**Six-axis collaborative robot arm with two grippers**

**Who needs it, and why**
- Water and energy utilities and public test laboratories check meters and fittings on measuring machines, which people load by hand all day.
- With two grippers, the arm takes off the tested part and sets down the next in one visit.
- Customers buy through framework tenders. They check every figure at acceptance, and their own technicians keep the arms running.
- Volume: 4,000 a year.

**What it must do**
- Reach 1300 mm, from the shoulder axis to the last wrist axis.
- Carry 12.5 kg at the tool face, grippers included. Workpieces weigh up to 1.2 kg and are up to 40 mm wide where gripped.
- Turn at 120°/s at base and shoulder, and at 180°/s further out.
- Turn at least 300° each way at every joint but the elbow, which needs 140°.
- Return to a point within ±0.1 mm.
- Notice a 10 N contact at the tool.
- Hold its load in any pose when power is cut.
- Work beside people without a fence, to ISO 10218-1.
- Resist dust and splashes to IP54.
- Weigh at most 45 kg with grippers, so that two people can place it.

**What it must fit**
- Plinths 220 mm square, with four M8 threads and two 8 mm pins on a 170 mm circle.
- Tools to ISO 9409-1-50-4-M6.
- The existing cabinet's supply: 48 V, 350 W continuous, 615 W for seconds; and 24 V, 4 A for tools.

**Service**
- A technician replaces any joint's electronics on site with hand tools, without taking the arm apart.

**Cost and making**
- Parts and assembly: at most €10,000.
- Our works is a light-alloy foundry and machine shop. It has no gravity die casting, and it buys its drives.

The designer's answer:

**What a level arm asks of each joint**

The worst case is the arm stretched out level. The payload alone asks 12.5 × 9.81 × 1.304 = 160 N m of the shoulder. With the links I estimate 279 N m there and 131 N m at the elbow. A wrist bent by 45° puts the tool face 47 mm further out, which adds about 6 N m to both. At wrist 1 the tool face is at most 167 mm away, so the payload asks 20.5 N m. The base lifts nothing, but its bearing takes at least the shoulder's tilting moment.

**Three joint sizes, not one and not six**

Each joint is a closed module with its own motor, gear, brake and electronics. One size throughout would need the least tooling. But the large motor and gear weigh 3.8 kg and the small ones 0.76 kg. Large ones in three wrists add 9.1 kg at about 1.2 m, or 107 N m at the shoulder, which has none to spare. Six sizes would double the tooling and spares. I take two large modules, one medium and three small, with barrels of 151, 120 and 90 mm.

**Gears without backlash**

A planetary gear with 3 arcminutes of play lets the wrist move 1.1 mm at 1300 mm, against the ±0.1 mm asked. I buy strain wave units of 101 to 1 with a crossed roller bearing, which also carries the link.

| | Large | Medium | Small |
|---|---|---|---|
| Motor, N m | 3.5 | 1.7 | 0.5 |
| Joint, rated / peak, N m | 280 / 330 | 135 / 160 | 40 / 56 |
| Gear, mean / repeated peak, N m | 281 / 433 | 140 / 204 | 51 / 70 |

The rated torque is motor × 101 × 0.8 for gear losses. A speed of 120°/s is 20 rpm at the joint and 2020 rpm at the motor; 180°/s is 3030 rpm. Absolute encoders read both the motor and the output.

**A brake that needs almost no power**

A spring-applied friction brake for the shoulder presses its discs with about 340 N, and a magnet must hold that off all day. Instead, a six-armed steel star rides on the motor shaft, and an 8 mm pin rises between its arms when power fails. The solenoid only holds down two light springs, with 1.3 W.

A dead stop would overload the gear, so the star sits in a slip clutch. Two linings at 340 N, friction 0.35 and a mean radius of 21 mm slip at 5.0 N m, or about 500 N m at the joint. A chosen shim keeps this within 10%. With gear friction I estimate 690 N m at most, under the gear's momentary 841.

**Tubes sized by sag**

The upper tube is 110 × 6 mm aluminium and the forearm 85 × 3 mm. The smaller tube in both places would save a size, but it is 4.1 times as soft: the payload would bend the upper link by 1.0 mm at the wrist instead of 0.25 mm.

Turned ends are welded on, and the welds leave the metal soft. A hard stop at the base can send up to 690 × (1 − 716 / 1351) = 324 N m to the forearm's bored seat. If the elbow stops hard too, it adds up to 300 N m at right angles to that, load included. Together they make √(324² + 300²) = 442 N m, which gives 442,000 / 13,000 = 34 MPa, against a proof stress of about 105 MPa beside the weld. The weld's fatigue is to be tested.

**Joining the modules**

A ring of axial screws outside the 151 mm barrel would need a flange of about 170 mm. The six large and medium connections use V teeth instead, drawn together by two half rings and two M5 screws. One wider tooth fixes the orientation.

The same clamp at the 90 mm wrist would narrow the port to 40 mm. There a spigot in a collar, with ten radial M4 screws, leaves 66 mm in the tube's end.

**What the foundry can pull**

The clamped housings have a throat of 101 or 70 mm with a wider room behind, so no steel slide can leave them. Gravity dies with sand cores would suit, but we have none. These housings and the elbow bend are therefore sand-cast in A356 with 5 and 4 mm walls, then machined.

The wrist housings have straight, drafted ports, and we need 12,000 a year, so they are die-cast in A380 with 3 mm walls. The 24,000 lids are moulded in PC-ABS. The 190 mm foot is turned and milled from solid 6061; its bolt counterbores reach 184 mm across.

**Feeling a contact within the price**

Six joint torque sensors would mean six sets of gauges and amplifiers. The price aim decides for one three-spoked sensor behind the tool face, while motor current gives a rough joint torque.

**Wires through turning joints**

Four lines run from joint to joint: 48 V, ground and a bus pair. They pass each axis in a 12 mm stainless tube inside the hollow motor shaft, and lie straight at mid-travel. At the wrist, 360° over 114 mm is 3160° a metre; the AWG 24 wire there bears 3438. That leaves only 8%, so its life in twist must be tested.

The two gripper cables are 4.5 mm each, 9 mm side by side, and the tube's bush has a 7.7 mm mouth. They go outside, in a conduit on three straps.

**The hand**

An extension and a cast Y carry two bought grippers at right angles. The fingertips open from 0 to 50 mm. I estimate 55 N at each bare tip: with friction of 0.25, 2 × 0.25 × 55 / 9.81 = 2.8 kg slips, so I allow half of that, 1.4 kg.

**Building and opening a joint**

Motor, shaft, end shield, gear and output flange go in from the front. Brake, drive board and encoder plate follow from the rear. The modules are then joined from the foot upward, the wires plugged in and the lids closed.

For service, the lid comes off and one set screw frees the output encoder from the cable tube. With the wires freed and the upper posts unscrewed, plate, bearing and encoder lift off together, and the board can follow. The encoder's zero must then be taught again.

**Check against the brief**

- Reach: met, 612.7 + 571.55 + 119.85 = 1304 mm.
- Payload: to be tested in the worst pose. With the wrist straight, the shoulder needs an estimated 279 of its rated 280 N m; with the wrist bent it needs 285, and the elbow 137 of 135. But these figures count the gear's losses in a lift, which the peaks of 330 and 160 N m cover. Standing still, the shoulder's motor needs at most 285 / 101 = 2.8 of its 3.5 N m, and the elbow's 137 / 101 = 1.4 of 1.7. Standing heats one phase most, so that must be tested. The controller lowers the payload as its centre moves outward.
- Workpieces: width met, 50 mm. Weight to be tested; 1.4 kg estimated.
- Speed: missed for a full payload lifted at full reach. That takes 279 × 2.09 = 584 W before losses, so the controller slows the move to stay within 615 W. Lighter moves can reach the rated speeds, but beside people only as far as the contact limits allow. The buyer must say whether that will do or the supply may grow.
- Travel: in free space the bare arm's joints meet it, with ±360° and ±165° at the elbow; some poses end at the plinth or at the arm itself. With the gripper conduit fitted it is missed, because the conduit has slack for the work only. The inner 48 V lines and bus must serve the grippers instead, through a 24 V, 3 A converter and a bus link on the tool board and a stronger tool socket, as the present one bears 1.5 A; the lines' wires and fuses need checking. There are no hard stops; the controller bounds the travel.
- Repeatability: to be tested.
- 10 N contact: to be tested, also with the grippers' converter loaded beside the gauges. The signal is only about 16 µV, because the spokes must also carry the payload.
- Holding without power: missed while a hard stop can part the clamped flanges; the rest is to be tested. The clutch's least 450 N m exceeds the 285 needed, and the elbow's 198 the 137. But the shoulder can turn up to 60° / 101 = 0.6° before the star meets the pin, 14 mm at the wrist. The elbow and wrist 1 have the same free turn, which makes about 23 mm at the tool face, and the clutches may slip a little further. When power fails at standstill, a loaded arm drops that far and could trap a hand; the contact tests must include this drop, and if it fails them, the stars need more arms. At 4 N m, a clamp's two M5 screws press its flanges together with an estimated 16 kN. On the large teeth, at a mean radius of 59 mm, that withstands a bending moment of 16,000 × 0.059 / 2 = 472 N m, and on the medium ones, at 43.5 mm, 348 N m. A hard stop can exceed both and part the flanges for a moment. The half rings and screws must be sized to keep them shut at 690 N m on top of the load held. For the medium connections it is up to 690 × (1 − 541 / 1351) = 414 N m, because a base stop also bends the nearest of them, 541 mm out. M6 screws alone won't do: an 11 mm seat for their heads would leave 0.5 mm on each side of the 12 mm wide half ring. Rings, screws and cast necks have to be worked out together.
- ISO 10218-1: to be tested. A second processor on each board can cut the drive. It must also hold speed and force to what contact tests along the whole arm allow.
- IP54: to be tested. Lids have gaskets, and connections have rubber rings.
- Mass: met, 37 kg estimated with grippers, of 45 allowed.
- Plinth and tool face: met; the foot is 190 mm across on the 220 mm plinth, with its four M8 holes and two 8 mm pin seats on 170 mm. The tool face has four M6 threads and a 6 mm pin hole on 50 mm.
- Supply: met at 48 V by the controller's limits, at the cost in speed given above. The grippers take 3 A at 24 V, which the cabinet's 4 A covers as drawn; through the converter that is 72 W, or 1.5 A, of the 48 V supply before losses. They lock themselves, so the controller must move them only between full moves; otherwise the 4 A line to wrist 2 would pass its 5 A fuse.
- Service: to be tested. A new board's gap to the motor's encoder ring must be gauged, and a wrong gap means pulling the ring and changing its shim. On the small board, 50 N on a terminal moves the encoder chip by an estimated 0.23 of its 0.4 mm gap, so that board needs a support near the chip, as the larger ones have.
- Cost: not costed; parts and assembly must be priced against the €10,000 before release. Three joint sizes, one brake pin and encoder hub for all six joints, and a single force sensor serve it.

**Open points**

The model that follows still lacks these changes.
- Release waits for the clamps, the contact limits, the converter, the tool socket and the small board's support.
- The buyer's answer on speed is due before release too.

design.py (build123d, millimetres) builds the pieces and their assembly, and ends with product, the parts list, where each made piece names the folder of its shop programs. Its other words: bodies: what moves as one, the first standing still; joins: how the copies of a body hold; joints: a tree, each at 0 in the pose drawn; stops: copies that meet at the end of a range; couples: gears, screws, belts and cables; followers: pushed along until they touch; springs: their two ends; cables: drawn only; order: each copy with the way it comes from, and how far; show: about six seconds of the product at work; stands: false if it is held, hung or bolted down; mounted: what a wall, door or bench holds; edge: stands at a table's edge; yearly: how many are made in a year; spec: the ratings, loads, sizes and flows of such a product; drives: what moves each axis; tools: tool points with their payload; harnesses: wires and cables with their ends, holds and runs, cut to length. Part 1 of 4:

FILE: design.py
"""Six-axis collaborative arm, 1300 mm reach and 12.5 kg payload, with two grippers."""

import functools
import math
from dataclasses import dataclass, replace

from build123d import *


# Links
SHOULDER_HEIGHT, UPPER_ARM, FOREARM = 180.7, 612.7, 571.55
UPPER_OFFSET, FORE_OFFSET, WRIST_OFFSET = 176, 39, 174.15  # sideways from axis 1
WRIST_LENGTH, TOOL_LENGTH = 119.85, 116.55
UPPER_SLOPE, FORE_SLOPE, WRIST_SLOPE, WRIST_TURN, TOOL_TURN = 35, -8.5, -40, 22.5, -24.5
TRAVEL, ELBOW_TRAVEL = 360, 165  # each way; the elbow's module turns as far as the others, but its range ends before the wrist meets the shoulder

# Threads: pitch, clearance hole, cap head's diameter, key
THREADS = {2: (0.4, 2.2, 3.8, 1.5), 2.5: (0.45, 2.7, 4.5, 2), 3: (0.5, 3.4, 5.5, 2.5), 4: (0.7, 4.5, 7, 3), 5: (0.8, 5.5, 8.5, 4), 6: (1, 6.6, 10, 5), 8: (1.25, 8.5, 13, 6)}
LEAD_IN, SLIP, PILOT, BOND, MOULDED_BOND, SQUEEZE = 0.5, 0.035, 0.015, 0.03, 0.06, 0.25  # a chamfer; then, on the radius, play, a centring fit, two glue lines and what rubber gives

# Clamped connections, measured from the middle of their band
TEETH, FLANK = 16, 30
INDEX_TOOTH, INDEX_POCKET = 1.25, 2  # wider by this on each side: the index tooth's flanks stay 0.38 clear, and only the fifteen like teeth bear
FACE_GAP, TOOTH_TIP, POCKET_ROOT, FLANGE_LAND = 0.2, 1.7, 2.4, 2.8
FLANGE_IN, NECK_IN, THROAT_IN, CAST_THROAT_IN = 13, 16.5, 20, 25  # inside the housing's radius
FLANK_FILLET, NECK_FILLET, THROAT_CHAMFER = 1.2, 1.4, 1  # the neck's groove is round: under 45 MPa with the rated load held level
PORT_WALL, PORT_WALL_ROOT = 6, 10  # at the throat and at the barrel
CORE_EDGE = 5  # the least sand between the port's end wall and the barrel; where they come nearer, a web joins them
CLAMP_WIDTH, CLAMP_GAP, CLAMP_SCREW_IN, CLAMP_SEAT = 12, 2.5, 7, 7
CLAMP_COUNTERBORES = ((0, 9), (3, 6))  # outside the screw, diameter; the screws take 4 N m, which gives 100 MPa beside their heads
FLAT_RING, SLIDE_RING, WEAR_RING = 1.5, 0.5, 1  # thicknesses
FOAM_RING, GASKET, GASKET_GAP = 1.5, 3, 2.2  # closed-cell foam, squeezed by a third and by a quarter
# Screwed connections
COLLAR_R, SPIGOT_R, SPIGOT_STOP_R, RUNNING_GAP, RADIAL_SCREWS, BUTTON_SINK, FLUSH_SINK, INDEX_DOT_D = 43, 39, 40.5, 0.5, 10, 2.4, 0.25, 3
HEAD_SEAT_WIDTH, HEAD_SEAT_LENGTH, HEAD_SEAT_FILLET = 12, 9.5, 2
SLIDE_NOSE_AT, SLIDE_NOSE_FILLET = 24.5, 1.5  # the port's slide ends blunt, this far from the axis, and the posts' lugs beside it run into the wall

# Inside every joint
RATIO = 101
BEARING_WIDTH, BEARING_SECTION, SEAL_WIDTH, SEAL_SECTION, WAVE_HEIGHT = 7, 6, 4, 3.5, 1
BRIM, SHIELD_FLANGE, SHIELD_DEPTH, O_RING_CORD, O_RING_GROOVE = 3, 2, 7, 1.5, 1.2
GEAR_PILOT, SPLINE_PILOT, PILOT_WALL, DOWEL_LENGTH = 8, 3, 3, 10  # the housing's seat round the small gear; the output flange's rim round the circular spline
DOWEL_SLOT, DOWEL_PLAY = 0.6, 0.02  # by which the output flange's slot is longer and wider than its dowel
DOWEL_PRESS, SPLINE_DOWEL_PRESS = 0.02, 0.01  # by which the hole of a pressed dowel is smaller than it: in aluminium, and in the circular spline
TUBE_R, TUBE_WALL = 6, 1
STAR_ARMS, STAR_THICKNESS, STAR_ARM_ROOT, STAR_ARM_TIP, BRAKE_ANGLE, BRAKE_STROKE = 6, 2, 8, 3, 120, 3
PIN_D, PIN_PLAY, PIN_SHANK, PIN_COLLAR_D, PIN_COLLAR, PIN_STEM_D, PIN_HOLLOW_D, PIN_VENT_D = 8, 0.03, 8, 7.5, 2.5, 3, 5.5, 2.5
PIN_BUSH_D, PIN_BUSH_LENGTH, PIN_BUSH_DEPTH, PIN_BOSS_D = 12, 10, 8.5, 17  # DIN 179 A 8 x 10
PIN_SPRING_WIRE, PIN_SPRING_D, PIN_SPRING_COILS, PIN_SPRING_FREE, PIN_SPRING_FITTED = 0.3, 4.5, 16, 16, 8
SOLENOID, SOLENOID_SCREWS, SOLENOID_PINS, SOLENOID_SPRING, SOLENOID_POLE = (10, 16, 14), [(0, -6.2), (0, 6.2)], [(-2.54, 10.5), (2.54, 10.5)], 4, 4
BOARD, PLATE, FILM, LOWER_POST, INNER_POSTS = 1.6, 1.5, 0.25, 15, (32, 180, 320)
SINK_LENGTH, SINK_WIDTH, SINK_STEM, SINK_HEAD, SINK_IN, SINK_PAD, SINK_SCREWS_APART, SINK_SCREW_SEAT = 38, 17, 10.5, 4.5, 14, 2.8, 12.4, 6  # under the bridge; SINK_IN: from the board's edge
CLIP, CLIP_GROOVE, CLIP_DEPTH, SEAL_AT, SPRING_CONE, SPRING_WIDTH = 1, 1.1, 0.5, 1.5, 0.35, 6.5
LINING, DRIVE_WASHER, DRIVE_FLAT, CLUTCH_SHIM = 0.5, 1, 0.8, 0.3  # the star's slip clutch; DRIVE_FLAT: depth of the shaft's two flats
READER_X, READER_SIZE, READER_SCREWS, READER_SOCKET = -19.5, (22, 22), [(-18.5, 7.5), (-26.5, 7.5)], (-24, 7)
# Both encoders are absolute: a master track of 32 pole pairs of 2.56 and a nonius track 3.6 inside it, with the sensor's middle between them
SENSING_R, CHIP, AIR_GAP = 32 * 2.56 / math.tau - 3.6 / 2, 0.9, 0.4
DISC_R, DISC_BORE_R, DISC_THICKNESS, CODE_RING, CODE_RING_SEAT, CODE_SHIM, GAUGING_HOLE_D, GAUGING_ANGLE = 15, 8, 2, 4.2, 2.7, 0.5, 1.6, 40
HUB_R, HUB_BEARING_R, HUB_BEARING_WIDTH, HUB_BEARING_AT, CAP_R, CAP_ROOF = 7.5, 10.5, 4, 0.3, 12, 6  # bearing 6702; heights over the rear plate's underside
HUB_COLLAR_R, HUB_COLLAR, HUB_SCREW_LENGTH, HUB_SCREW_ANGLE = 10, 5, 4, 162
GRIP_HOLE_R, GRIP_FLANGE_R, GRIP_FLANGE, GRIP_MOUTH = 4.5, 6, 1, 6  # the trunk's slit grommets
TAB_PITCH, TAB_SHOULDER, MOTOR_HEADER_HEIGHT, TIE_MOUNT, TIE_MOUNT_IN = 8, 3, 10, (10, 16, 4), 30
LID_WALL, LID_LIP, LID_LIP_OUT, LID_SEAM, LID_FLOOR, LID_WASHER = 2.2, 4, 1.4, 0.7, 2, 0.5
LID_TAPER, LID_EDGE, CROWN_RADIUS = 3, 0.18, 11  # degrees; then radii, as shares of the barrel's
LID_NOTCH, LID_NOTCH_LENGTH, LID_BOSS = 8.2, 12, 11.6  # a screw's notch, and the width of the boss behind it
LID_FILLET, LID_BOSS_EDGE = LID_WALL / 2, 2.5  # their inside corners; the boss's outside corner
LID_KEYS, KEY_WIDTH, KEY_THICKNESS, KEY_LENGTH, KEY_CORNER = (0, 120, 240), 8, 1.8, 3, 0.75  # the lid's tongues, in pockets of the rim


@dataclass(frozen=True)
class Size:
    """A joint module. Its origin is where the port's axis meets the joint's; the port looks along +x, the lid along +z."""

    name: str
    r: float  # barrel
    out: float  # to the output's band
    port: float  # to the port's band
    band: float
    blend: float
    rim: float  # middle of the sloping rim
    slope: float
    top: float  # of the lid
    crown: float  # its lean, as a share of the rim's
    posts: tuple  # angles of the lid's screws
    post_r: float
    clamped: bool
    wall: float
    stock: float  # machining allowance
    mouth: float  # radius of the wear ring's seat
    gear: tuple  # size, outer radius, length, pitch radius, circular spline's radius and width
    bolts: tuple  # thread, count, radius and length on the housing, radius and length on the output
    motor: tuple  # radius, stack, end winding, gap radius, rotor bore radius, bare rim
    shaft: tuple  # radii: bearing seats, ends, bore
    press: float  # of the wave generator, on the radius: twice the IT6 of shaft and bore
    slip_spring: tuple  # thickness, free height, newtons
    shim_r: float  # DIN 988
    pin_r: float
    key_depth: float  # of the lid's pockets in the wall
    post_lengths: tuple  # board to plate; plate to lid on its high and its low side

    face = property(lambda s: -s.out)
    middle = property(lambda s: s.face - s.band / 2)
    spline = property(lambda s: s.face + (6 if s.clamped else 4))
    web = property(lambda s: s.face - (1.5 if s.clamped else 3))
    hub = property(lambda s: s.web - 5.5)
    seat = property(lambda s: s.spline + s.gear[2])
    floor = property(lambda s: s.seat + s.bolts[0] + (4 if s.clamped else 3))
    stack = property(lambda s: s.seat + SHIELD_DEPTH + 1 + s.motor[2])
    bulkhead = property(lambda s: s.stack + s.motor[1] + s.motor[2] + 2)
    deck = property(lambda s: s.bulkhead + 10)
    star = property(lambda s: s.deck + PIN_COLLAR + 1)
    linings = property(lambda s: (s.star - LINING, s.star + STAR_THICKNESS))
    washers = property(lambda s: (s.linings[0] - DRIVE_WASHER, s.linings[1] + LINING))
    spring_seat = property(lambda s: s.washers[0] - s.slip_spring[0] - SPRING_CONE)
    flats = property(lambda s: s.washers[0] - SPRING_CONE)
    board = property(lambda s: s.deck + LOWER_POST)
    code_ring = property(lambda s: s.board - CHIP - AIR_GAP - CODE_RING)
    code_shim = property(lambda s: s.code_ring - CODE_SHIM)
    plate = property(lambda s: s.board + BOARD + s.post_lengths[0])
    clip = property(lambda s: s.washers[1] + DRIVE_WASHER + CLUTCH_SHIM)
    bearing_r = property(lambda s: s.shaft[0] + BEARING_SECTION)
    shield_r = property(lambda s: s.bolts[2] - s.bolts[0])
    pilot_r = property(lambda s: s.motor[0] + 0.7)
    lead_r = property(lambda s: s.motor[0] - 5.5)
    lead_angle = property(lambda s: 228 if s.clamped else 240)
    inner_posts = property(lambda s: INNER_POSTS if s.clamped else ())  # just outside the star: 50 N on a terminal moves the encoder's chip by 0.05
    inner_post_r = property(lambda s: s.pin_r + 3)
    sink_y = property(lambda s: SINK_IN - s.board_r)
    board_r = property(lambda s: s.post_r + 4)
    code_ring_r = property(lambda s: max(DISC_R, s.shaft[1] + 2))
    notch_r = property(lambda s: s.board_r - GRIP_FLANGE_R)
    rise = property(lambda s: math.tan(math.radians(s.slope)))

    def lid_post(self, angle):
        return self.post_lengths[2 if 90 < angle < 270 else 1]

    def lid_boss(self, angle):
        return self.plate + PLATE + self.lid_post(angle)


LARGE = Size("Large", r=75.5, out=81, port=81, band=14, blend=9, rim=60, slope=16, top=98, crown=0.3, posts=(32, 148, 212, 328), post_r=64, clamped=True, wall=5, stock=1.5, mouth=71,
             gear=(32, 71, 42, 40.6, 55, 16), bolts=(5, 12, 66, 35, 50, 16), motor=(50, 23, 5.5, 37, 25.5, 2.2), shaft=(20, 17.5, 15),
             press=0.032, slip_spring=(0.8, 1.7, 340), shim_r=22.5, pin_r=36, key_depth=1.7, post_lengths=(25, 15, 5))
MEDIUM = Size("Medium", r=60, out=62, port=65, band=14, blend=6, rim=44, slope=20, top=80, crown=0.45, posts=(32, 148, 212, 328), post_r=50, clamped=True, wall=4, stock=1.5, mouth=55,
              gear=(25, 55, 34, 31.7, 42.5, 11), bolts=(4, 12, 51, 30, 36, 16), motor=(40, 18, 5, 29.5, 20, 2), shaft=(15, 12.5, 10),
              press=0.026, slip_spring=(0.7, 1.4, 195), shim_r=17.5, pin_r=30, key_depth=1.5, post_lengths=(15, 5, 5))
SMALL = Size("Small", r=45, out=59, port=49.85, band=11, blend=8, rim=36, slope=16, top=58, crown=0.3, posts=(60, 180, 300), post_r=35.5, clamped=False, wall=3, stock=0.5, mouth=42,
             gear=(17, 40, 28, 21.6, 30, 9), bolts=(3, 12, 37, 25, 27, 12), motor=(30, 10, 4.5, 21.5, 16.5, 1.8), shaft=(10, 8.5, 6.75),
             press=0.022, slip_spring=(0.5, 1.1, 83), shim_r=12, pin_r=24, key_depth=0.7, post_lengths=(11, 6, 6))
SMALL_LONG = replace(SMALL, port=WRIST_OFFSET - FORE_OFFSET - SMALL.out - SMALL.band)

# Foot
FOOT_R, FOOT_SKIRT, FOOT_BOLT_R, FOOT_BOLT_SEAT, FOOT_PIN_D, FOOT_PIN_DEPTH = 95, 18, 85, 12, 8, 10
FOOT_JOINT = SHOULDER_HEIGHT + LARGE.middle
FOOT_CEILING, FOOT_ROOF, FOOT_ROOM_R, FOOT_COUNTERBORE_D, EDGE_BREAK = 76, 8, 68, 14, 0.4
SCALLOP_R, SCALLOP_AT, SCALLOP_FLOOR, SCALLOP_FLARE, BOLT_BOSS_R, BOLT_BOSS_AT = 10, 86.5, 20, 45, 19, 90.5  # the flare in degrees each side
FOOT_BOLTS, FOOT_PINS, FOOT_POCKETS = (45, 135, 225, 315), (90, 270), [(87, 20, 0), (79, 44, 1)]  # pockets: radius, depth, step round the bosses
LEAD_D, LEAD_HEIGHT, GROMMET_D, PLUG_AT, PLUG_R, PLUG_LENGTH, PLUG_NUT, PLUG_FLUTES = 8, 11, 12, 200, 13, 70, 24, 8
FOOT_TURN, FERRITE_AT, FERRITE_LENGTH = 90, 38, 20  # the lead leaves to the rear
GLAND_D, GLAND_PLATE_R, GLAND_SCREW_R, GLAND_SCREWS = 16, 19, 15, (60, 180, 300)
EARTH_SCREWS = [(x, y) for x in (15, 37) for y in (-24, 24)]
# Tubes and bend
UPPER_TUBE_R, UPPER_TUBE_WALL, FORE_TUBE_R, FORE_TUBE_WALL = 55, 6, 42.5, 3
TUBE_SPIGOT, TUBE_COUNTERBORE, TUBE_THROAT = 6, 0.5, 16
BEND_R = UPPER_OFFSET - FORE_OFFSET - MEDIUM.out - MEDIUM.band
TUBE_ENDS = {  # joint size, tube radius and wall, length of the flare, length from the band's middle to the tube
    "Shoulder tube end": (LARGE, UPPER_TUBE_R, UPPER_TUBE_WALL, 21, 40),
    "Elbow tube end": (MEDIUM, UPPER_TUBE_R, UPPER_TUBE_WALL, 7, 26),
    "Forearm tube end": (MEDIUM, FORE_TUBE_R, FORE_TUBE_WALL, 16, 35),
    "Wrist tube end": (SMALL, FORE_TUBE_R, FORE_TUBE_WALL, 5, 22),
}
UPPER_TUBE = UPPER_ARM - LARGE.port - MEDIUM.port - LARGE.band - TUBE_ENDS["Shoulder tube end"][4] - TUBE_ENDS["Elbow tube end"][4]
FORE_TUBE = FOREARM - BEND_R - SMALL.port - (MEDIUM.band + SMALL.band) / 2 - TUBE_ENDS["Forearm tube end"][4] - TUBE_ENDS["Wrist tube end"][4]
# Tool end, along axis 6 from the face of wrist 3
TOOL_FACE = TOOL_LENGTH - SMALL.out
BOSS_R, BOSS_HEIGHT, RECESS_R, RECESS_DEPTH, TOOL_BOLT_R, TOOL_PIN_D, FLANGE_HEAD = 31.5, 6.5, 15.75, 6.2, 25, 6, 13  # ISO 9409-1-50-4-M6
SENSOR_AT, SENSOR_THICKNESS, SENSOR_R, SENSOR_RIM_R, SENSOR_HUB_R, SPOKE_WIDTH, SPOKE_FILLET = 27, 8, 38, 29, 16, 6, 3
SENSOR_BOLT_R, HUB_BOLT_R, TOOL_POST, TOOL_POST_R, TOOL_BOARD_R, SPOKES = 33.5, 12, 5, 32.5, 36.5, (60, 180, 300)
HUB_PILOT_R, HUB_PILOT, SENSOR_DOWEL_D, SENSOR_DOWELS = 7, 3, 4, [(HUB_BOLT_R, 30), (SENSOR_BOLT_R, 0)]
GAUGE, GAUGE_R, GAUGE_HOLE_R, GAUGE_SOCKET_AT = (12, 5.5, 0.3), (SENSOR_HUB_R + SENSOR_RIM_R) / 2, 4.5, 10
INLET_ANGLE, INLET_R, INLET_PEGS_APART, INLET_TIE_R, TIE_HOLES_APART = 120, 29, 4.7, 7, 7  # the trunk's socket and tie on the tool board
SOCKET_AT, SOCKET_SINK, SOCKET_FLANGE, SOCKET_NOSE = 16.5, 0.5, 2, 8
# Extension and Y adapter, from the tool face
EXTENSION_R, EXTENSION_LENGTH, EXTENSION_FLOOR, EXTENSION_BORE_R, BUFFER_WIDTH, FITTING_AT, FITTING_ANGLE, FITTING_SINK = 43, 50, 9, 31, 6, 30, 60, 2
Y_R, Y_STEM, Y_BRANCH, Y_ANGLE, Y_BORE_R, Y_SPIGOT, Y_SCREWS = 41, 24, 58, 45, 37, 12, (45, 135, 225, 315)
# Grippers, from their mounting face
GRIPPER_R, GUIDE_AT, GUIDE, JAW_X, JAW_LENGTH, JAW_OPEN = 40, 54, (124, 32, 32), 5, 30, 21
FINGER_AT, FINGER_LENGTH, FINGER_THICKNESS, FINGER_SCREWS, TIP_X, TIP_R, TIP_LENGTH, TIP_FLOOR = 90, 50, 20, [(12, 7), (28, 7)], 11, 7, 28, 8
# Conduit and its straps: along the link, and round it from the top toward the back
CONDUIT_D, SLEEVE_D, STRAP_WIDTH, STRAP_WALL, STRAP_EAR, STRAP_GAP = 28, 38, 22, 5, 8, 1
UPPER_STRAPS, FORE_STRAPS = [(150, 140), (410, 20)], [(335, 32)]

# Wires, in the order of their pins: net, colour
TRUNK_WIRES = [("+48V", "red"), ("GND", "black"), ("BUS_A", "white"), ("BUS_B", "brown")]
TRUNK_GAUGES = {"Large": (20, 2), "Medium": (20, 1), "Small": (24, 1)}  # AWG and wires a pole, by the joint that twists them
GROMMET_BORES, BUS_GAUGE, TRUNK_FUSES = {"Large": 3.5, "Medium": 2.7, "Small": 2.2}, 26, {"Medium": 8, "Small": 5}  # bores; AWG; amps
MOTOR_WIRES = [("MOTOR_U", "yellow"), ("MOTOR_V", "green"), ("MOTOR_W", "blue")]
READER_WIRES = [("+5V", "red"), ("GND", "black"), ("SCK", "yellow"), ("MISO", "green"), ("MOSI", "blue"), ("CS", "white")]
GAUGE_WIRES = [("+2V5", "red"), ("GND", "black"), ("AXIAL{}_P", "green"), ("AXIAL{}_N", "white"), ("ACROSS{}_N", "blue"), ("ACROSS{}_P", "yellow")]
SOCKET_WIRES = [("AI2", "white"), ("AI3", "brown"), ("TI1", "green"), ("TI0", "yellow"), ("+24V", "grey"), ("TO1", "pink"), ("TO0", "blue"), ("GND", "red")]

MIN_Z = (Align.CENTER, Align.CENTER, Align.MIN)
FLIP = Rot(180, 0, 0)


def polar(r, angle, z=0):
    return Vector(r * math.cos(math.radians(angle)), r * math.sin(math.radians(angle)), z)


def spaced(count, start=0):
    return [start + 360 * k / count for k in range(count)]


def draft(depth, degrees=1):
    return abs(depth) * math.tan(math.radians(degrees))


def section(corners):
    """A half section through corners (r, z); a third number rounds the corner, or chamfers it if it is negative."""
    with BuildSketch(Plane.XZ) as half:
        with BuildLine():
            Polyline([tuple(c[:2]) for c in corners], close=True)
        make_face()
        for r, z, size in (c for c in corners if len(c) > 2):
            corner = half.vertices().sort_by_distance((r, z, 0))[0]
            fillet(corner, size) if size > 0 else chamfer(corner, -size)
    return half.sketch


def turned(corners):
    with BuildPart() as body:
        revolve(section(corners), Axis.Z)
    return body.part


def ring(inner, outer, z0, z1):
    return [(inner, z0), (outer, z0), (outer, z1), (inner, z1)]


def hole(at, along, d, depth, **more):
    return dict(at=tuple(at), along=tuple(along), d=d, depth=depth, **more)


def tapped(at, along, thread, length, pitch=None):
    fine = {"pitch": pitch} if pitch else {}
    pitch = pitch or THREADS[thread][0]
    return hole(at, along, thread - pitch, length + 2 * pitch, tap=thread, tap_depth=length, **fine)


def reamed(at, along, d, depth):
    return hole(at, along, round(d - 0.2, 1), depth, ream=d)


def drills(holes):
    """What a list of holes takes away: drill, point, thread and countersink."""
    cutters = []
    for h in holes:
        r, depth = h.get("ream", h["d"]) / 2, h["depth"]
        mouth = [(r, 0)]
        if "tap" in h:
            mouth = [(h["tap"] / 2, 0), (h["tap"] / 2, h["tap_depth"]), (r, h["tap_depth"])]
        elif "countersink" in h:
            mouth = [(h["countersink"] / 2, 0), (r, h["countersink"] / 2 - r)]
        point = 0 if h.get("angle") == 180 else 0.6 * r
        cutters.append(Plane(h["at"], z_dir=h["along"]).location * drill_shape(((0, 0), *mouth, (r, depth), (0, depth + point))))
    return cutters


drill_shape = functools.cache(turned)
UP, DOWN = (0, 0, 1), (0, 0, -1)


# Connections


def port_plane(length, band):
    """The middle of the band at a port that looks along +x; its z points into the port."""
    return Plane((length + band / 2, 0, 0), x_dir=(0, 0, 1), z_dir=(-1, 0, 0))


def vee_flange(s, z=0, way=1):
    """Corners of a clamp flange, from its face to the root of its neck."""
    flank = FLANGE_LAND + draft(NECK_IN - FLANGE_IN, FLANK)
    return [(s.r - FLANGE_IN, z + way * FLANGE_LAND), (s.r - NECK_IN, z + way * flank, FLANK_FILLET), (s.r - NECK_IN, z + way * s.band / 2, NECK_FILLET)]


def male_end(s, z=0):
    """Corners of the end that enters a connection at z, from its bore round to its neck: a blank for teeth, or a spigot."""
    if s.clamped:
        return [(s.r - THROAT_IN, z - TOOTH_TIP), (s.r - FLANGE_IN, z - TOOTH_TIP), *vee_flange(s, z)]
    tip, stop = z - s.band / 2 + 1, z + s.band / 2 - RUNNING_GAP
    return [(SPIGOT_R - 6, tip), (SPIGOT_R - SLIP, tip, -LEAD_IN), (SPIGOT_R - SLIP, stop), (SPIGOT_STOP_R, stop), (SPIGOT_STOP_R, z + s.band / 2)]


@functools.cache
def vees(s, index):
    """The V prisms, pointing up, that teeth and pockets share; the first is wider by `index` on each side and fixes the orientation."""
    half = (POCKET_ROOT + FACE_GAP) / draft(1, FLANK)
    with BuildPart() as prisms:
        for angle in spaced(TEETH):
            extra = index if angle == 0 else 0
            root = [(extra, POCKET_ROOT), (-extra, POCKET_ROOT)] if extra else [(0, POCKET_ROOT)]
            with BuildSketch(Plane(polar(s.r - CAST_THROAT_IN - 2, angle), x_dir=polar(1, angle + 90), z_dir=polar(1, angle))):
                Polygon((-half - extra, -FACE_GAP), (half + extra, -FACE_GAP), *root, align=None)
            extrude(amount=CAST_THROAT_IN - FLANGE_IN + 3)
    return prisms.part


@functools.cache
def tooth_gaps(s):
    with BuildPart() as gaps:
        revolve(section(ring(s.r - THROAT_IN - 0.5, s.r - FLANGE_IN + 0.5, -TOOTH_TIP - 0.1, FACE_GAP)), Axis.Z)
        add(FLIP * vees(s, INDEX_TOOTH), mode=Mode.SUBTRACT)
    return gaps.part


def female_end(s):
    """Corners of a machined port, from its bore round to its shoulder. A clamped port's throat stays as cast, with a chamfer."""
    if s.clamped:
        throat = s.r - CAST_THROAT_IN
        return [(throat - THROAT_CHAMFER, FACE_GAP + 2 * THROAT_CHAMFER), (throat + THROAT_CHAMFER, FACE_GAP), (s.r - FLANGE_IN, FACE_GAP), *vee_flange(s), (s.r + 3, s.band / 2)]
    tip = RUNNING_GAP - s.band / 2
    return [(SPIGOT_R, s.band / 2), (SPIGOT_R, tip, -LEAD_IN), (COLLAR_R, tip), (COLLAR_R, s.band / 2), (s.r + 3, s.band / 2)]


def port_blank(s):
    """A port's neck as cast."""
    (_, tip, *_), (outer, _) = female_end(s)[1:3]
    return turned(ring(0, outer + s.stock, tip - s.stock, s.band / 2))


def port_cut(s):
    """What machining takes off a cast port."""
    corners = female_end(s)
    with BuildPart() as cut:
        revolve(section([(0, corners[0][1]), *corners, (s.r + 3, -s.band), (0, -s.band)]), Axis.Z)
        add(vees(s, INDEX_POCKET) if s.clamped else head_seats())
    return cut.part


RADIAL_ANGLES = spaced(RADIAL_SCREWS, 90)
FLUSH_ANGLES = RADIAL_ANGLES[:: RADIAL_SCREWS // 2]
BUTTON_ANGLES = [angle for angle in RADIAL_ANGLES if angle not in FLUSH_ANGLES]


def head_seats():
    """The button heads' seats are open toward the collar's end, so that all eight are milled in one setting."""
    with BuildPart() as seats:
        with BuildSketch(Plane.XY.offset(RUNNING_GAP - SMALL.band / 2 + HEAD_SEAT_LENGTH)):
            for angle in BUTTON_ANGLES:
                with Locations(polar(COLLAR_R, angle)):
                    RectangleRounded(2 * BUTTON_SINK, HEAD_SEAT_WIDTH, HEAD_SEAT_FILLET, rotation=angle)
        extrude(amount=-SMALL.band)
    return seats.part


def flush_hole(r, angle, z):
    return hole(polar(r, angle, z), polar(-1, angle), THREADS[4][1], 5, countersink=9 + 2 * FLUSH_SINK)


def index_dot(r, z):
    """Between two screws, on collar and spigot: they are mated dot over dot."""
    return hole((r, 0, z), (-1, 0, 0), INDEX_DOT_D, 0.4)


def collar_holes(plane):
    return moved([index_dot(COLLAR_R, 0), *(flush_hole(COLLAR_R, angle, 0) for angle in FLUSH_ANGLES), *(hole(polar(COLLAR_R, angle), polar(-1, angle), THREADS[4][1], 5) for angle in BUTTON_ANGLES)], plane)


def moved(holes, plane):
    return [h | dict(at=tuple(plane.from_local_coords(h["at"])), along=tuple(plane.from_local_coords(h["along"]) - plane.origin)) for h in holes]


def spigot_holes(z):
    return [index_dot(SPIGOT_R, z), *(tapped(polar(SPIGOT_R, -angle, z), polar(-1, -angle), 4, 7.5) for angle in RADIAL_ANGLES)]


def clamp_profile(s):
    bore, root, side = s.r - NECK_IN + 0.8, s.r - FLANGE_IN + 0.6, CLAMP_WIDTH / 2
    flank = lambda r: FLANGE_LAND + draft(1, FLANK) * (s.r - FLANGE_IN - r)
    return [(bore, -side), (s.r - FLAT_RING, -side, -0.3), (s.r - FLAT_RING, side, -0.3), (bore, side), (bore, flank(bore)), (root, flank(root)), (root, -flank(root)), (bore, -flank(bore))]


def clamp_holes(s):
    x = s.r - CLAMP_SCREW_IN
    return [hole((x, CLAMP_GAP / 2, 0), (0, 1, 0), THREADS[5][1], CLAMP_SEAT), tapped((-x, CLAMP_GAP / 2, 0), (0, 1, 0), 5, 11)]


def clamp_counterbores(s):
    """The head's seat, and a second bore that takes the feather edge off its outer side."""
    x = s.r - CLAMP_SCREW_IN
    mouth = math.ceil(math.sqrt(s.r**2 - (x - CLAMP_COUNTERBORES[0][1] / 2) ** 2))
    return [hole((x + out, mouth, 0), (0, -1, 0), d, mouth - CLAMP_SEAT, angle=180) for out, d in CLAMP_COUNTERBORES]


def make_clamp_half(s):
    with BuildPart() as half:
        revolve(section(clamp_profile(s)), Axis.Z)
        split(bisect_by=Plane((0, CLAMP_GAP / 2, 0), z_dir=(0, 1, 0)))
        add(drills(clamp_counterbores(s) + clamp_holes(s)), mode=Mode.SUBTRACT)
    return half.part


def flat_ring_profile(s):
    """Stretched over the connection; its edges bear on the two neighbours."""
    side, bore = s.band / 2 + SQUEEZE, s.r - FLAT_RING - SQUEEZE
    return [(bore, -side, 0.7), (s.r + 0.2, -side, 0.7), (s.r + 0.2, side, 0.7), (bore, side, 0.7)]


def make_flat_ring(s):
    with BuildPart() as band:
        revolve(section(flat_ring_profile(s)), Axis.Z)
    return band.part


SLIDE_WIDTH, SLIDE_ARC = SMALL.band - 2 * RUNNING_GAP, 358


def make_slide_ring():
    with BuildPart() as strip:
        revolve(section(ring(COLLAR_R, COLLAR_R + SLIDE_RING, -SLIDE_WIDTH / 2, SLIDE_WIDTH / 2)), Axis.Z, SLIDE_ARC)
    return strip.part


def make_foam_ring(s):
    with BuildPart() as seal:
        with BuildSketch():
            Circle(s.r - FLAT_RING - 0.5)
            Circle(s.r - FLANGE_IN + 1, mode=Mode.SUBTRACT)
        extrude(amount=FOAM_RING)
    return seal.part


def wear_ring_profile(s):
    """Lies in the housing's mouth with room for its shrinkage; the flat ring keeps it there."""
    bore, seat = (s.mouth - less for less in ((2.2, 0.45) if s.clamped else (1.25, 0.3)))
    return [(bore, 0), (s.r - 0.2, 0), (s.r - 0.2, WEAR_RING), (seat, WEAR_RING), (seat, WEAR_RING + 2, -0.3), (bore + 0.1, WEAR_RING + 2)]


def make_wear_ring(s):
    with BuildPart() as wear:
        revolve(section(wear_ring_profile(s)), Axis.Z)
    return wear.part


# Housings and lids


def rim_plane(s, above=0):
    return Plane((0, 0, s.rim + above), x_dir=(1, 0, s.rise), z_dir=(-s.rise, 0, 1))


@functools.cache
def housing_skin(s):
    """The blended T as cast, with stock on its three ends."""
    with BuildPart() as skin:
        Cylinder(s.r, 4 * s.r, rotation=(0, 0, 180))
        with BuildSketch(Plane((0, 0, 0), x_dir=(0, 0, -1), z_dir=(1, 0, 0))):
            Circle(s.r - 0.5)
        extrude(amount=2 * s.r)
        fillet([e for e in skin.edges() if e.geom_type not in (GeomType.LINE, GeomType.CIRCLE)], s.blend)
        split(bisect_by=rim_plane(s, s.stock), keep=Keep.BOTTOM)
        split(bisect_by=Plane.XY.offset(s.face + WEAR_RING - s.stock))
        split(bisect_by=Plane.YZ.offset(s.port + s.stock), keep=Keep.BOTTOM)
        add(port_plane(s.port, s.band).location * port_blank(s))
    return skin.part


def housing_bores(s):
    """Radius and floor of each step: gear, shield's flange, its pilot, stator, end winding, rear bearing, shaft."""
    return [(s.gear[1], s.seat), (s.shield_r + 0.2, s.seat + SHIELD_FLANGE), (s.pilot_r, s.seat + SHIELD_DEPTH + 0.5), (s.motor[0] + BOND, s.stack + s.motor[1]),
            (s.motor[0] - 0.8, s.bulkhead), (s.bearing_r, s.bulkhead + BEARING_WIDTH + WAVE_HEIGHT), (s.bearing_r - 3, s.deck + s.stock)]


def bore_profile(s):
    corners, z = [], s.face + WEAR_RING
    if s.mouth > s.gear[1]:
        corners, z = [(s.mouth, z, -0.4), (s.mouth, s.seat - GEAR_PILOT)], s.seat - GEAR_PILOT
    for k, (r, floor) in enumerate(housing_bores(s)):
        corners += [(r, z, -0.4) if k in (0, 2, 5) else (r, z + 1) if k == 3 else (r, z), (r, floor)]
        z = floor
    return corners


def front_room(s, beyond=1):
    """The cored room for gear and motor."""
    gear, _, _, _, winding, bearing, shaft = housing_bores(s)
    corners, z = [(0, s.face - beyond)], s.face - beyond
    relief = [(s.mouth, s.seat - GEAR_PILOT)] * (s.mouth > s.gear[1])
    for r, floor in (*relief, gear, winding, bearing, (shaft[0], shaft[1] + s.stock)):
        mouth = max(z, s.face)
        corners += [(r - s.stock + draft(mouth - z), z), (r - s.stock - draft(floor - s.stock - mouth), floor - s.stock)]
        z = floor - s.stock
    return turned([*corners, (0, z)])


def room_r(s, z):
    """Inner radius of the barrel behind the gear."""
    return s.r - s.wall - 0.6 + draft(z - s.floor, 0.6 if s.clamped else 1)


@functools.cache
def rear_room(s, beyond=1):
    """The cored room round the motor's sleeve, less the lugs and bosses for the posts, their ribs, the brake pin's boss and the heat bridge's seat."""
    top, deck, back = s.rim + s.r * s.rise + s.stock + beyond, s.deck + s.stock, s.bulkhead + s.wall
    sleeve, boss = s.motor[0] + s.wall, s.bearing_r + s.wall
    with BuildPart() as room:
        revolve(section([(0, deck), (boss, deck), (boss + 0.4, back, 1.5), (sleeve, back, 2), (sleeve + draft(back - s.floor, 1.5), s.floor, 2), (room_r(s, s.floor), s.floor, 2), (room_r(s, top), top), (0, top)]), Axis.Z)
        for angle in s.posts:
            with BuildSketch(Plane.XY.offset(deck)):
                with Locations(polar(s.post_r + 6, angle)):
                    SlotCenterToCenter(12, 6.4, rotation=angle)
            extrude(amount=s.floor - deck - 1, taper=-1, mode=Mode.SUBTRACT)
            if s.clamped:
                with BuildSketch(Plane.XY.offset(back - 3)):
                    with Locations(polar((sleeve + s.post_r - 2) / 2, angle)):
                        Rectangle(s.post_r - sleeve + 2, 5, rotation=angle)
                extrude(amount=s.floor - back + 2, taper=-1, mode=Mode.SUBTRACT)
        with BuildSketch(Plane.XY.offset(deck)):
            with Locations(polar(s.pin_r - 3, BRAKE_ANGLE)):
                SlotCenterToCenter(6, PIN_BOSS_D, rotation=BRAKE_ANGLE)
        extrude(amount=back - deck - 2.5, taper=-1.5, mode=Mode.SUBTRACT)
        if s.clamped:
            with BuildSketch(Plane.XY.offset(deck)):
                with Locations([polar(s.inner_post_r, angle) for angle in s.inner_posts]):
                    Circle(4)
                with Locations((0, s.sink_y + SINK_STEM / 2)):
                    RectangleRounded(SINK_LENGTH, SINK_STEM, 3)
                Circle(sleeve - 0.5, mode=Mode.INTERSECT)
            extrude(amount=back - deck - 2.5, taper=-1.5, mode=Mode.SUBTRACT)
            with BuildSketch(Plane.XY.offset(back - 3)):  # a rib leads the bridge's heat on to the barrel
                with Locations((0, -(sleeve + s.r - s.wall) / 2)):
                    Rectangle(5, s.r - sleeve)
            extrude(amount=s.floor - back + 2, taper=-1, mode=Mode.SUBTRACT)
        else:  # the die cores the bush's seat
            with BuildSketch(Plane(polar(s.pin_r, BRAKE_ANGLE, deck))):
                Circle(PIN_BUSH_D / 2 - s.stock)
            extrude(amount=-PIN_BUSH_DEPTH, taper=3)
    return room.part


def port_web(s, throat, wide):
    """Joins a clamped port's end wall to the barrel under its throat, out to where the two stand CORE_EDGE apart."""
    side = []
    for r, wall in ((throat, PORT_WALL), (wide, PORT_WALL_ROOT)):
        y = math.sqrt(s.r**2 - (s.port - wall - CORE_EDGE) ** 2)
        side.append((y, -math.sqrt(r**2 - y**2)))
    side.append((y, -s.r))
    with BuildPart() as web:
        with BuildSketch(Plane.YZ):
            Polygon(*((-y, z) for y, z in side), *side[::-1], align=None)
            Circle(throat, mode=Mode.SUBTRACT)
        extrude(amount=s.port)
    return web.part


@functools.cache
def port_room(s, beyond=1):
    """The cored room in the port, which opens into the barrel behind the gear."""
    end, mouth, kerb = s.port + s.band / 2, -s.band / 2 - beyond, s.floor + 2.5
    if s.clamped:
        throat, wide, back = s.r - CAST_THROAT_IN, s.r - s.wall - 1.2, s.band / 2 + PORT_WALL
        corners = [(0, mouth), (throat, mouth), (throat, back), (wide, s.band / 2 + PORT_WALL_ROOT, 3), (wide, end), (0, end)]
    else:
        nose = end - SLIDE_NOSE_AT
        corners = [(0, mouth), (SPIGOT_R - 0.3 + draft(beyond), mouth), (SPIGOT_R - 0.3 - draft(nose + s.band / 2), nose, SLIDE_NOSE_FILLET), (0, nose)]
    with BuildPart() as room:
        add(port_plane(s.port, s.band).location * turned(corners))
        if s.clamped:
            add(port_web(s, throat, wide), mode=Mode.SUBTRACT)
        barrel = [(0, -2 * s.r), (s.r - 0.3, -2 * s.r), (s.r - 0.3, kerb - 2), (room_r(s, kerb) - 0.3, kerb), (room_r(s, s.r) - 0.3, s.r), (0, s.r)]
        add(Rot(0, 0, 180) * turned(barrel), mode=Mode.SUBTRACT)
    return room.part


SINK_SCREWS = [(side * SINK_SCREWS_APART / 2, SINK_STEM / 2) for side in (-1, 1)]


def key_planes(s):
    """Where the lid's tongues pass the rim; x points outward."""
    r = room_r(s, s.rim) + s.key_depth - KEY_THICKNESS / 2
    return [Plane(polar(r, angle, s.rim + polar(r, angle).X * s.rise), x_dir=polar(1, angle)) for angle in LID_KEYS]


def key_pocket(play=0, width=KEY_WIDTH):
    """Fits a tongue's back and both its edges, and is open toward the axis."""
    with BuildSketch() as pocket:
        with Locations((-KEY_THICKNESS / 2, 0)):
            RectangleRounded(2 * (KEY_THICKNESS + play), width + 2 * play, KEY_CORNER + play)
    return pocket.sketch


KEY_POCKET = KEY_LENGTH + 0.6


def housing_holes(s):
    thread, count, r = s.bolts[:3]
    return [
        *(tapped(polar(r, angle, s.seat), UP, thread, s.floor - s.seat + 2.5) for angle in spaced(count, 180 / count)),
        *(tapped(polar(s.post_r, angle, s.deck), DOWN, 3, 7) for angle in s.posts),
        *(tapped(polar(s.inner_post_r, angle, s.deck), DOWN, 3, 7) for angle in s.inner_posts),
        *(tapped((x, s.sink_y + y, s.deck), DOWN, 3, 7) for x, y in SINK_SCREWS if s.clamped),
        hole(polar(s.pin_r, BRAKE_ANGLE, s.deck - PIN_BUSH_DEPTH), DOWN, PIN_VENT_D, 3),  # lets air in under the brake pin
        hole(polar(s.lead_r, s.lead_angle, s.bulkhead + s.wall + 2), DOWN, 9 if s.clamped else 7, s.wall + 3),
        *([] if s.clamped else collar_holes(port_plane(s.port, s.band))),
    ]


def make_housing(s):
    with BuildPart() as housing:
        add(housing_skin(s))
        for room in (front_room(s), rear_room(s), port_room(s)):
            add(room, mode=Mode.SUBTRACT)
        split(bisect_by=rim_plane(s), keep=Keep.BOTTOM)
        mouth = [(0, s.face - 5), (s.r + 4, s.face - 5), (s.r + 4, s.face + WEAR_RING)]
        revolve(section([*mouth, *bore_profile(s), (0, s.deck + s.stock)]), Axis.Z, mode=Mode.SUBTRACT)
        with Locations((0, 0, s.deck)):
            Cylinder(s.board_r, s.stock + 1, align=MIN_Z, mode=Mode.SUBTRACT)
        with Locations(polar(s.pin_r, BRAKE_ANGLE, s.deck - PIN_BUSH_DEPTH)):
            Cylinder(PIN_BUSH_D / 2 + BOND, PIN_BUSH_DEPTH, align=MIN_Z, mode=Mode.SUBTRACT)
        for plane in key_planes(s):
            extrude(plane * key_pocket(), KEY_POCKET, both=True, mode=Mode.SUBTRACT)
        add(port_plane(s.port, s.band).location * port_cut(s), mode=Mode.SUBTRACT)
        add(drills(housing_holes(s)), mode=Mode.SUBTRACT)
    return housing.part


def dome(s, wall):
    """The lid's tapered side and its crown, which leans a little with the rim."""
    low, top, edge = s.rim - s.r * s.rise, s.top - wall, LID_EDGE * s.r - wall
    r = s.r - wall - draft(top - low, LID_TAPER)
    with BuildPart() as body:
        with BuildSketch(Plane.XZ) as half:
            with BuildLine():
                crown = TangentArc((0, top), (r, top - r * r / (2 * CROWN_RADIUS * s.r)), tangent=(1, 0))
                Polyline(crown @ 1, (s.r - wall, low), (0, low), (0, top))
            make_face()
            fillet(half.vertices().sort_by_distance(crown @ 1)[0], edge)
        revolve(axis=Axis.Z)
    return body.solid().transform_geometry(Matrix([[1, 0, 0, 0], [0, 1, 0, 0], [s.rise * s.crown, 0, 1, 0]]))


@functools.cache
def lid_pocket(width, length, corner):
    """Drafted, with a rounded floor: a screw's well, or, with a length along x, its notch or its boss."""
    with BuildPart() as pocket:
        with BuildSketch():
            SlotCenterPoint((length / 2, 0), (0, 0), width) if length else Circle(width / 2)
        extrude(amount=25, taper=-2)
        fillet(pocket.faces().sort_by(Axis.Z)[0].edges(), corner)
    return pocket.part


def lid_screw_place(s, angle, above=0):
    return Rot(0, 0, angle) * Pos(s.post_r, 0, s.lid_boss(angle) + above)


@functools.cache
def lid_skin(s):
    with BuildPart() as skin:
        Cylinder(s.r + LID_LIP_OUT, 2 * s.top, align=MIN_Z)
        split(bisect_by=rim_plane(s, LID_SEAM + LID_LIP), keep=Keep.BOTTOM)
        fillet(skin.edges().filter_by(GeomType.ELLIPSE), 1.2)
        add(dome(s, 0))
        split(bisect_by=rim_plane(s, LID_SEAM))
        for angle in s.posts:
            length = LID_NOTCH_LENGTH if 90 < angle < 270 or not s.clamped else 0  # a notch; on the high side of the larger lids, a well
            add(lid_screw_place(s, angle, LID_FLOOR) * lid_pocket(LID_NOTCH, length, LID_FILLET), mode=Mode.SUBTRACT)
            with Locations(lid_screw_place(s, angle)):
                Cylinder(1.7, LID_FLOOR, align=MIN_Z, mode=Mode.SUBTRACT)
    return skin.part


@functools.cache
def lid_room(s):
    """The inside, less the screws' bosses and the tongues' roots, with the rebate that hides the gasket."""
    with BuildPart() as hollow:
        add(dome(s, LID_WALL))
        add([lid_screw_place(s, angle) * lid_pocket(LID_BOSS, LID_NOTCH_LENGTH, LID_BOSS_EDGE) for angle in s.posts], mode=Mode.SUBTRACT)
        of_wall, of_bosses = (hollow.faces().filter_by(GeomType.BSPLINE, reverse=other).edges() for other in (False, True))
        fillet([edge for edge in of_bosses if any(map(edge.is_same, of_wall))], LID_FILLET)
    with BuildPart() as room:
        Cylinder(s.r + 0.2, 2 * s.top, align=MIN_Z)
        split(bisect_by=rim_plane(s).offset(GASKET_GAP), keep=Keep.BOTTOM)
        add(hollow.part)
        split(bisect_by=rim_plane(s))
        for plane in key_planes(s):
            with BuildSketch(plane):
                with Locations((-KEY_THICKNESS / 2 - 0.1, 0)):
                    RectangleRounded(s.wall + 1, KEY_WIDTH + 0.4, KEY_CORNER, align=(Align.MIN, Align.CENTER))
            root = extrude(amount=s.top, taper=-0.6, mode=Mode.PRIVATE)
            add(root.split(rim_plane(s).offset(GASKET_GAP)), mode=Mode.SUBTRACT)
    return room.part


def lid_keys(s):
    """Three tongues that sit without play in the rim's pockets: a knock or a twist on the lid goes into the housing, not into the encoder's posts."""
    less = draft(KEY_LENGTH, 0.6)
    with BuildPart() as keys:
        for plane in key_planes(s):
            with BuildSketch(plane.offset(-KEY_LENGTH)):
                RectangleRounded(KEY_THICKNESS - 2 * less, KEY_WIDTH - 2 * less, KEY_CORNER - less)
            extrude(amount=KEY_LENGTH + 2 * LID_LIP, taper=-0.6)
        split(bisect_by=rim_plane(s).offset(GASKET_GAP + 0.5), keep=Keep.BOTTOM)
        chamfer(keys.faces().filter_by(Plane.XY).edges(), 0.3)
    return keys.part


def make_lid(s):
    with BuildPart() as lid:
        add(lid_skin(s))
        add(lid_room(s), mode=Mode.SUBTRACT)
        add(lid_keys(s))
    return lid.part


def make_gasket(s):
    with BuildPart() as gasket:
        with BuildSketch():
            for r, mode in ((s.r - 0.1, Mode.ADD), (s.r - 3.3, Mode.SUBTRACT)):
                Ellipse(r * math.hypot(1, s.rise), r, mode=mode)
            for plane in key_planes(s):  # notches for the lid's tongues
                at, along = (Vector(v.X * math.hypot(1, s.rise), v.Y) for v in (plane.origin, plane.y_dir))
                add(Plane(at, x_dir=along.cross(Vector(UP))) * key_pocket(0.1, KEY_WIDTH + 2 * GASKET * s.rise), mode=Mode.SUBTRACT)
        extrude(amount=GASKET)
    return gasket.part


# Made pieces inside a joint


def output_flange_profile(s):
    """Its rim centres it on the circular spline, in the same setting as the seats of seal and cable tube."""
    end, pocket, hub, floor = male_end(s, s.middle), s.shaft[1] + SEAL_SECTION, s.hub, s.spline - SEAL_WIDTH - 0.5
    neck, pilot, rim, top, socket = end[-1][0], s.gear[4] + PILOT, s.gear[4] + PILOT_WALL, s.spline + SPLINE_PILOT, cable_tube_span(s)[0]
    if not s.clamped:
        outside = [(neck, s.spline, -LEAD_IN), (rim, s.spline), (rim, top, -LEAD_IN)]
    elif rim > neck:
        outside = [end[-1], (rim, s.face), (rim, top, -LEAD_IN)]
    else:
        outside = [(neck, top, -LEAD_IN)]
    return [(TUBE_R - TUBE_WALL, hub, 0.8), (TUBE_R + 4, hub), (TUBE_R + 4, s.web), (end[0][0], s.web), *end[:-1], *outside, (pilot, top, -LEAD_IN), (pilot, s.spline),
            (pocket, s.spline, -0.4), (pocket, floor), (TUBE_R + BOND, floor, -0.3), (TUBE_R + BOND, socket), (TUBE_R - TUBE_WALL, socket)]


def output_slot(s):
    """For the dowel between two screws, which gives the index tooth its place on the gear. It lies along the radius, so that the rim alone centres the flange."""
    thread, count, _, _, r, _ = s.bolts
    with BuildSketch(Plane.XY.offset(s.web)) as slot:
        with PolarLocations(r, 1, 180 / count):
            SlotCenterToCenter(DOWEL_SLOT, thread + DOWEL_PLAY)
    return slot.sketch


def output_holes(s):
    thread, count, _, _, r, _ = s.bolts
    return [hole(polar(r, angle, s.web), UP, THREADS[thread][1], s.spline - s.web + 0.5) for angle in spaced(count)]


def make_output_flange(s):
    with BuildPart() as flange:
        revolve(section(output_flange_profile(s)), Axis.Z)
        add(drills(output_holes(s)), mode=Mode.SUBTRACT)
        extrude(output_slot(s), s.spline - s.web, mode=Mode.SUBTRACT)
        add(Pos(0, 0, s.middle) * tooth_gaps(s) if s.clamped else drills(spigot_holes(s.middle)), mode=Mode.SUBTRACT)
    return flange.part


def end_shield_profile(s):
    """From the gear's seat at z = 0."""
    seal, pilot, hub, groove = s.shaft[0] + SEAL_SECTION, s.pilot_r - SLIP, s.bearing_r + 3, s.pilot_r - O_RING_GROOVE
    seat, floor = s.bearing_r + 0.012, -SEAL_AT - SEAL_WIDTH  # H7
    return [(s.shaft[0] + 0.5, floor - 1.5), (hub, floor - 1.5, -1), (hub, 0), (s.shield_r, 0), (s.shield_r, SHIELD_FLANGE), (pilot, SHIELD_FLANGE), (pilot, 3.5), (groove, 3.5), (groove, 5.5), (pilot, 5.5),
            (pilot, SHIELD_DEPTH, -LEAD_IN), (seat, SHIELD_DEPTH, -LEAD_IN), (seat, 0), (seal, 0, -0.3), (seal, floor), (s.shaft[0] + 0.5, floor)]


def make_end_shield(s):
    with BuildPart() as shield:
        revolve(section(end_shield_profile(s)), Axis.Z)
    return shield.part

def motor_shaft_profile(s, stock=0):
    """With `stock` on the seats and seal lands, which are ground."""
    journal, nose, bore = s.shaft
    seat, land, fit = journal + 0.005 + stock, nose - 0.02 + stock, nose + s.press + stock  # bearing seats k5; the wave generator clears the seal's land
    shoulder, rotor, tail, end = journal + 1.7, s.motor[4] - BOND, nose - 0.05, nose - 0.5 - BOND
    front, cam, collar = s.spline - SEAL_WIDTH, s.spline + s.gear[5], s.stack + s.motor[1] + 2
    groove = lambda r, floor, z: [(r, z - CLIP_GROOVE), (floor - CLIP_DEPTH, z - CLIP_GROOVE), (floor - CLIP_DEPTH, z), (r, z)]
    return [(bore, front), (land, front, -0.4), (land, s.spline), (fit, s.spline + 1), (fit, cam), (seat, cam, -0.4), *groove(seat, journal, s.seat), (seat, s.seat + BEARING_WIDTH),
            (shoulder, s.seat + BEARING_WIDTH), (shoulder, s.stack - 2.5), (rotor, s.stack - 2.5, -LEAD_IN), (rotor, collar), (rotor + 1, collar), (rotor + 1, collar + 2), (shoulder, collar + 2),
            (shoulder, s.bulkhead), (seat, s.bulkhead), (seat, s.spring_seat, -0.3), (tail, s.spring_seat), *groove(tail, nose, s.clip + CLIP),
            (tail, s.code_shim), (end, s.code_shim), (end, s.code_shim + CODE_RING_SEAT, -0.3), (bore, s.code_shim + CODE_RING_SEAT)]


def make_motor_shaft(s):
    with BuildPart() as shaft:
        revolve(section(motor_shaft_profile(s)), Axis.Z)
        with BuildSketch(Plane.XY.offset(s.flats)):
            with PolarLocations(s.shaft[1] - DRIVE_FLAT, 2):
                Rectangle(2 * DRIVE_FLAT, 2 * s.shaft[1], align=(Align.MIN, Align.CENTER))
        extrude(amount=LOWER_POST, mode=Mode.SUBTRACT)
    return shaft.part


def make_drive_washer(s):
    """One on each side of the star. The shaft's flats turn it, so that only the linings slip."""
    bore = s.shaft[1] + 0.05
    with BuildPart() as washer:
        with BuildSketch(mode=Mode.PRIVATE) as opening:
            Circle(bore)
            Rectangle(2 * (bore - DRIVE_FLAT), 3 * bore, mode=Mode.INTERSECT)
        with BuildSketch():
            Circle(s.shaft[1] + SPRING_WIDTH)
            add(opening.sketch, mode=Mode.SUBTRACT)
        extrude(amount=DRIVE_WASHER)
    return washer.part


def cable_tube_span(s):
    """From its socket in the output flange into the encoder's bearing. The socket's bond cures once the rear plate is on, so that it runs free of strain."""
    return s.hub + 1.5, s.plate + HUB_BEARING_WIDTH


def make_tube(r, wall, start, end):
    with BuildPart() as tube:
        with BuildSketch(Plane.XY.offset(start)):
            Circle(r)
            Circle(r - wall, mode=Mode.SUBTRACT)
        extrude(amount=end - start)
    return tube.part


def make_cable_tube(s):
    return make_tube(TUBE_R, TUBE_WALL, *cable_tube_span(s))


def make_brake_star(s):
    """Light, with tapered arms: stopped from full speed, it strikes the pin with about 1.5 kN."""
    tip, root = s.pin_r - PIN_STEM_D / 2 - 0.6, s.shaft[1] + SPRING_WIDTH
    with BuildPart() as star:
        with BuildSketch(mode=Mode.PRIVATE) as arm:
            Polygon((root - 1, -STAR_ARM_ROOT / 2), (tip, -STAR_ARM_TIP / 2), (tip, STAR_ARM_TIP / 2), (root - 1, STAR_ARM_ROOT / 2), align=None)
            fillet(arm.vertices().group_by(Axis.X)[-1], 1)
        with BuildSketch() as outline:
            Circle(root)
            with PolarLocations(0, STAR_ARMS, BRAKE_ANGLE + 180 / STAR_ARMS):
                add(arm.sketch)
            fillet([v for v in outline.vertices() if abs(math.hypot(v.X, v.Y) - root) < 0.01 and abs(v.Y) > 0.01], 4)
            Circle(s.shaft[1] + 0.05, mode=Mode.SUBTRACT)
        extrude(amount=STAR_THICKNESS)
    return star.part


PLUNGER_FOOT = -BRAKE_STROKE - 1
PIN_STEM = LOWER_POST + BOARD + PLUNGER_FOOT


def brake_pin_profile(stock=0):
    """From the deck, held down; with `stock` on the shank, which is ground. The collar is thinner than the shank, so that no dent in it reaches the bush."""
    shank, collar, hollow, seat = PIN_D / 2 - PIN_PLAY + stock, PIN_COLLAR_D / 2, PIN_HOLLOW_D / 2, PIN_SPRING_FITTED - PIN_BUSH_DEPTH
    return [(0, seat), (hollow, seat, 0.5), (hollow, -PIN_SHANK), (shank, -PIN_SHANK, -0.3 - stock), (shank, -stock), (collar, 0.2), (collar, PIN_COLLAR, 0.4),
            (PIN_STEM_D / 2, PIN_COLLAR, 0.5), (PIN_STEM_D / 2, PIN_STEM, 0.8), (0, PIN_STEM)]


def make_brake_pin():
    """Guided by its bush alone and lifted by its own spring; the plunger's flat foot only pushes on its tip."""
    with BuildPart() as pin:
        revolve(section(brake_pin_profile()), Axis.Z)
    return pin.part


def make_pin_spring():
    return make_tube(PIN_SPRING_D / 2, PIN_SPRING_WIRE, 0, PIN_SPRING_FITTED)


def sink_outline():
    """Across the extrusion, from its outer edge on the deck; the head reaches in over the star."""
    top = LOWER_POST - SINK_PAD
    return [(0, 0, 0.5), (SINK_STEM, 0, 0.5), (SINK_STEM, top - SINK_HEAD, 1), (SINK_WIDTH, top - SINK_HEAD, 0.5), (SINK_WIDTH, top, 0.5), (0, top, 0.5)]


SINK_SEATS = [hole((x, y, LOWER_POST - SINK_PAD), DOWN, 6, LOWER_POST - SINK_PAD - SINK_SCREW_SEAT, angle=180) for x, y in SINK_SCREWS]
SINK_HOLES = [hole((x, y, SINK_SCREW_SEAT), DOWN, THREADS[3][1], SINK_SCREW_SEAT + 0.5) for x, y in SINK_SCREWS]


def make_heat_bridge():
    """Leads the loss of the six transistors and three shunts, 6 W at the shoulder's rated torque, through a soft pad into the housing: they stay within 12 K of it."""
    with BuildPart() as bridge:
        extrude(Rot(0, 0, 90) * section(sink_outline()), SINK_LENGTH / 2, both=True)
        add(drills(SINK_SEATS + SINK_HOLES), mode=Mode.SUBTRACT)
    return bridge.part


DISC_AT, HUB_TOP = -FILM - BOARD - CHIP - AIR_GAP - DISC_THICKNESS, HUB_BEARING_AT + HUB_BEARING_WIDTH
ENCODER_HUB = [(TUBE_R + SLIP, DISC_AT - HUB_COLLAR, -LEAD_IN), (HUB_COLLAR_R, DISC_AT - HUB_COLLAR), (HUB_COLLAR_R, DISC_AT), (DISC_BORE_R - PILOT, DISC_AT), (DISC_BORE_R - PILOT, HUB_BEARING_AT),
               (HUB_R - PILOT, HUB_BEARING_AT), (HUB_R - PILOT, HUB_TOP, -0.3), (TUBE_R + SLIP, HUB_TOP)]
HUB_SCREW_AT = DISC_AT - HUB_COLLAR / 2
HUB_THREAD = tapped((HUB_COLLAR_R, 0, HUB_SCREW_AT), (-1, 0, 0), 3, HUB_COLLAR_R - TUBE_R + 1.5)


def make_encoder_hub():
    """Carries the output's code disc in the rear plate's bearing, and its shoulders set the air gap. A set screw locks it on the cable tube:
    with that slack, plate, bearing, hub and reader lift off as one, and board, brake and output flange are free."""
    with BuildPart() as hub:
        revolve(section(ENCODER_HUB), Axis.Z)
        add(drills([HUB_THREAD]), mode=Mode.SUBTRACT)
    return hub.part


CAP_SEAT_R = HUB_BEARING_R + PILOT


def make_bearing_cap(stock=0):
    """Stands in the rear plate, whose underside is z = 0; holds the encoder's bearing and, over it, the trunk's grommet. stock: left in the moulded seat."""
    seat, shoulder, top = CAP_SEAT_R - stock, CAP_SEAT_R - 0.75, CAP_ROOF + BOARD
    with BuildPart() as cap:
        revolve(section([(seat, 0.3 + stock), (CAP_SEAT_R + 0.3, 0), (CAP_R - MOULDED_BOND, 0, -0.3), (CAP_R - MOULDED_BOND, PLATE), (CAP_R + 2, PLATE), (CAP_R + 1.95, 2 * PLATE), (CAP_R + 0.2, 2 * PLATE),
                         (CAP_R, top, 1.5), (GRIP_HOLE_R, top), (GRIP_HOLE_R, CAP_ROOF), (shoulder - 0.05, CAP_ROOF), (shoulder, HUB_TOP), (seat - stock / 4, HUB_TOP)]), Axis.Z)
    return cap.part


BUSH_FLANGE = 1.5
CABLE_BUSH = [(3.85, 0, 1.2), (HUB_R + 1, 0), (HUB_R + 0.95, BUSH_FLANGE), (TUBE_R - TUBE_WALL - MOULDED_BOND, BUSH_FLANGE), (TUBE_R - TUBE_WALL - 0.12, 4), (3.9, 4)]


def make_cable_bush():
    """Keeps the wires off the output flange's mouth."""
    with BuildPart() as bush:
        revolve(section(CABLE_BUSH), Axis.Z)
    return bush.part


def make_rear_plate(s):
    """Its holes' play lets it centre itself on the cable tube before the posts are tightened."""
    disc = s.pin_r - 3
    with BuildPart() as plate:
        with BuildSketch():
            Circle(disc)
            with Locations(solenoid_place(s)):
                RectangleRounded(SOLENOID[0] + 2, SOLENOID[1] + 3, 2, mode=Mode.SUBTRACT)
            for angle in s.posts:
                with Locations(polar(s.post_r / 2, angle)):
                    SlotCenterToCenter(s.post_r, 8, rotation=angle)
            with Locations((READER_X, 0)):
                RectangleRounded(READER_SIZE[0] + 1, READER_SIZE[1] + 1, 3)
            Circle(CAP_R, mode=Mode.SUBTRACT)
            for k, r in enumerate(range(CAP_R + 5, disc - 3, 6)):
                for start in (-90, 12) if k % 2 == 0 else (-90, -25, 40):
                    SlotArc(Edge.make_circle(r, start_angle=start, end_angle=start + (50 if k % 2 else 75)), 2.4, mode=Mode.SUBTRACT)
            with Locations([polar(s.post_r, angle) for angle in s.posts]):
                Circle(THREADS[3][1] / 2, mode=Mode.SUBTRACT)
            with Locations(READER_SCREWS):
                Circle(THREADS[2.5][1] / 2, mode=Mode.SUBTRACT)
        extrude(amount=PLATE)
    return plate.part


def solenoid_place(s):
    return Rot(0, 0, BRAKE_ANGLE) * Pos(s.pin_r, 0, 0)


TRUNK_SOCKETS = {"tube": ("J1", "J6"), "port": ("J2", "J7")}  # a pair of tabs for the power, and a socket for the bus
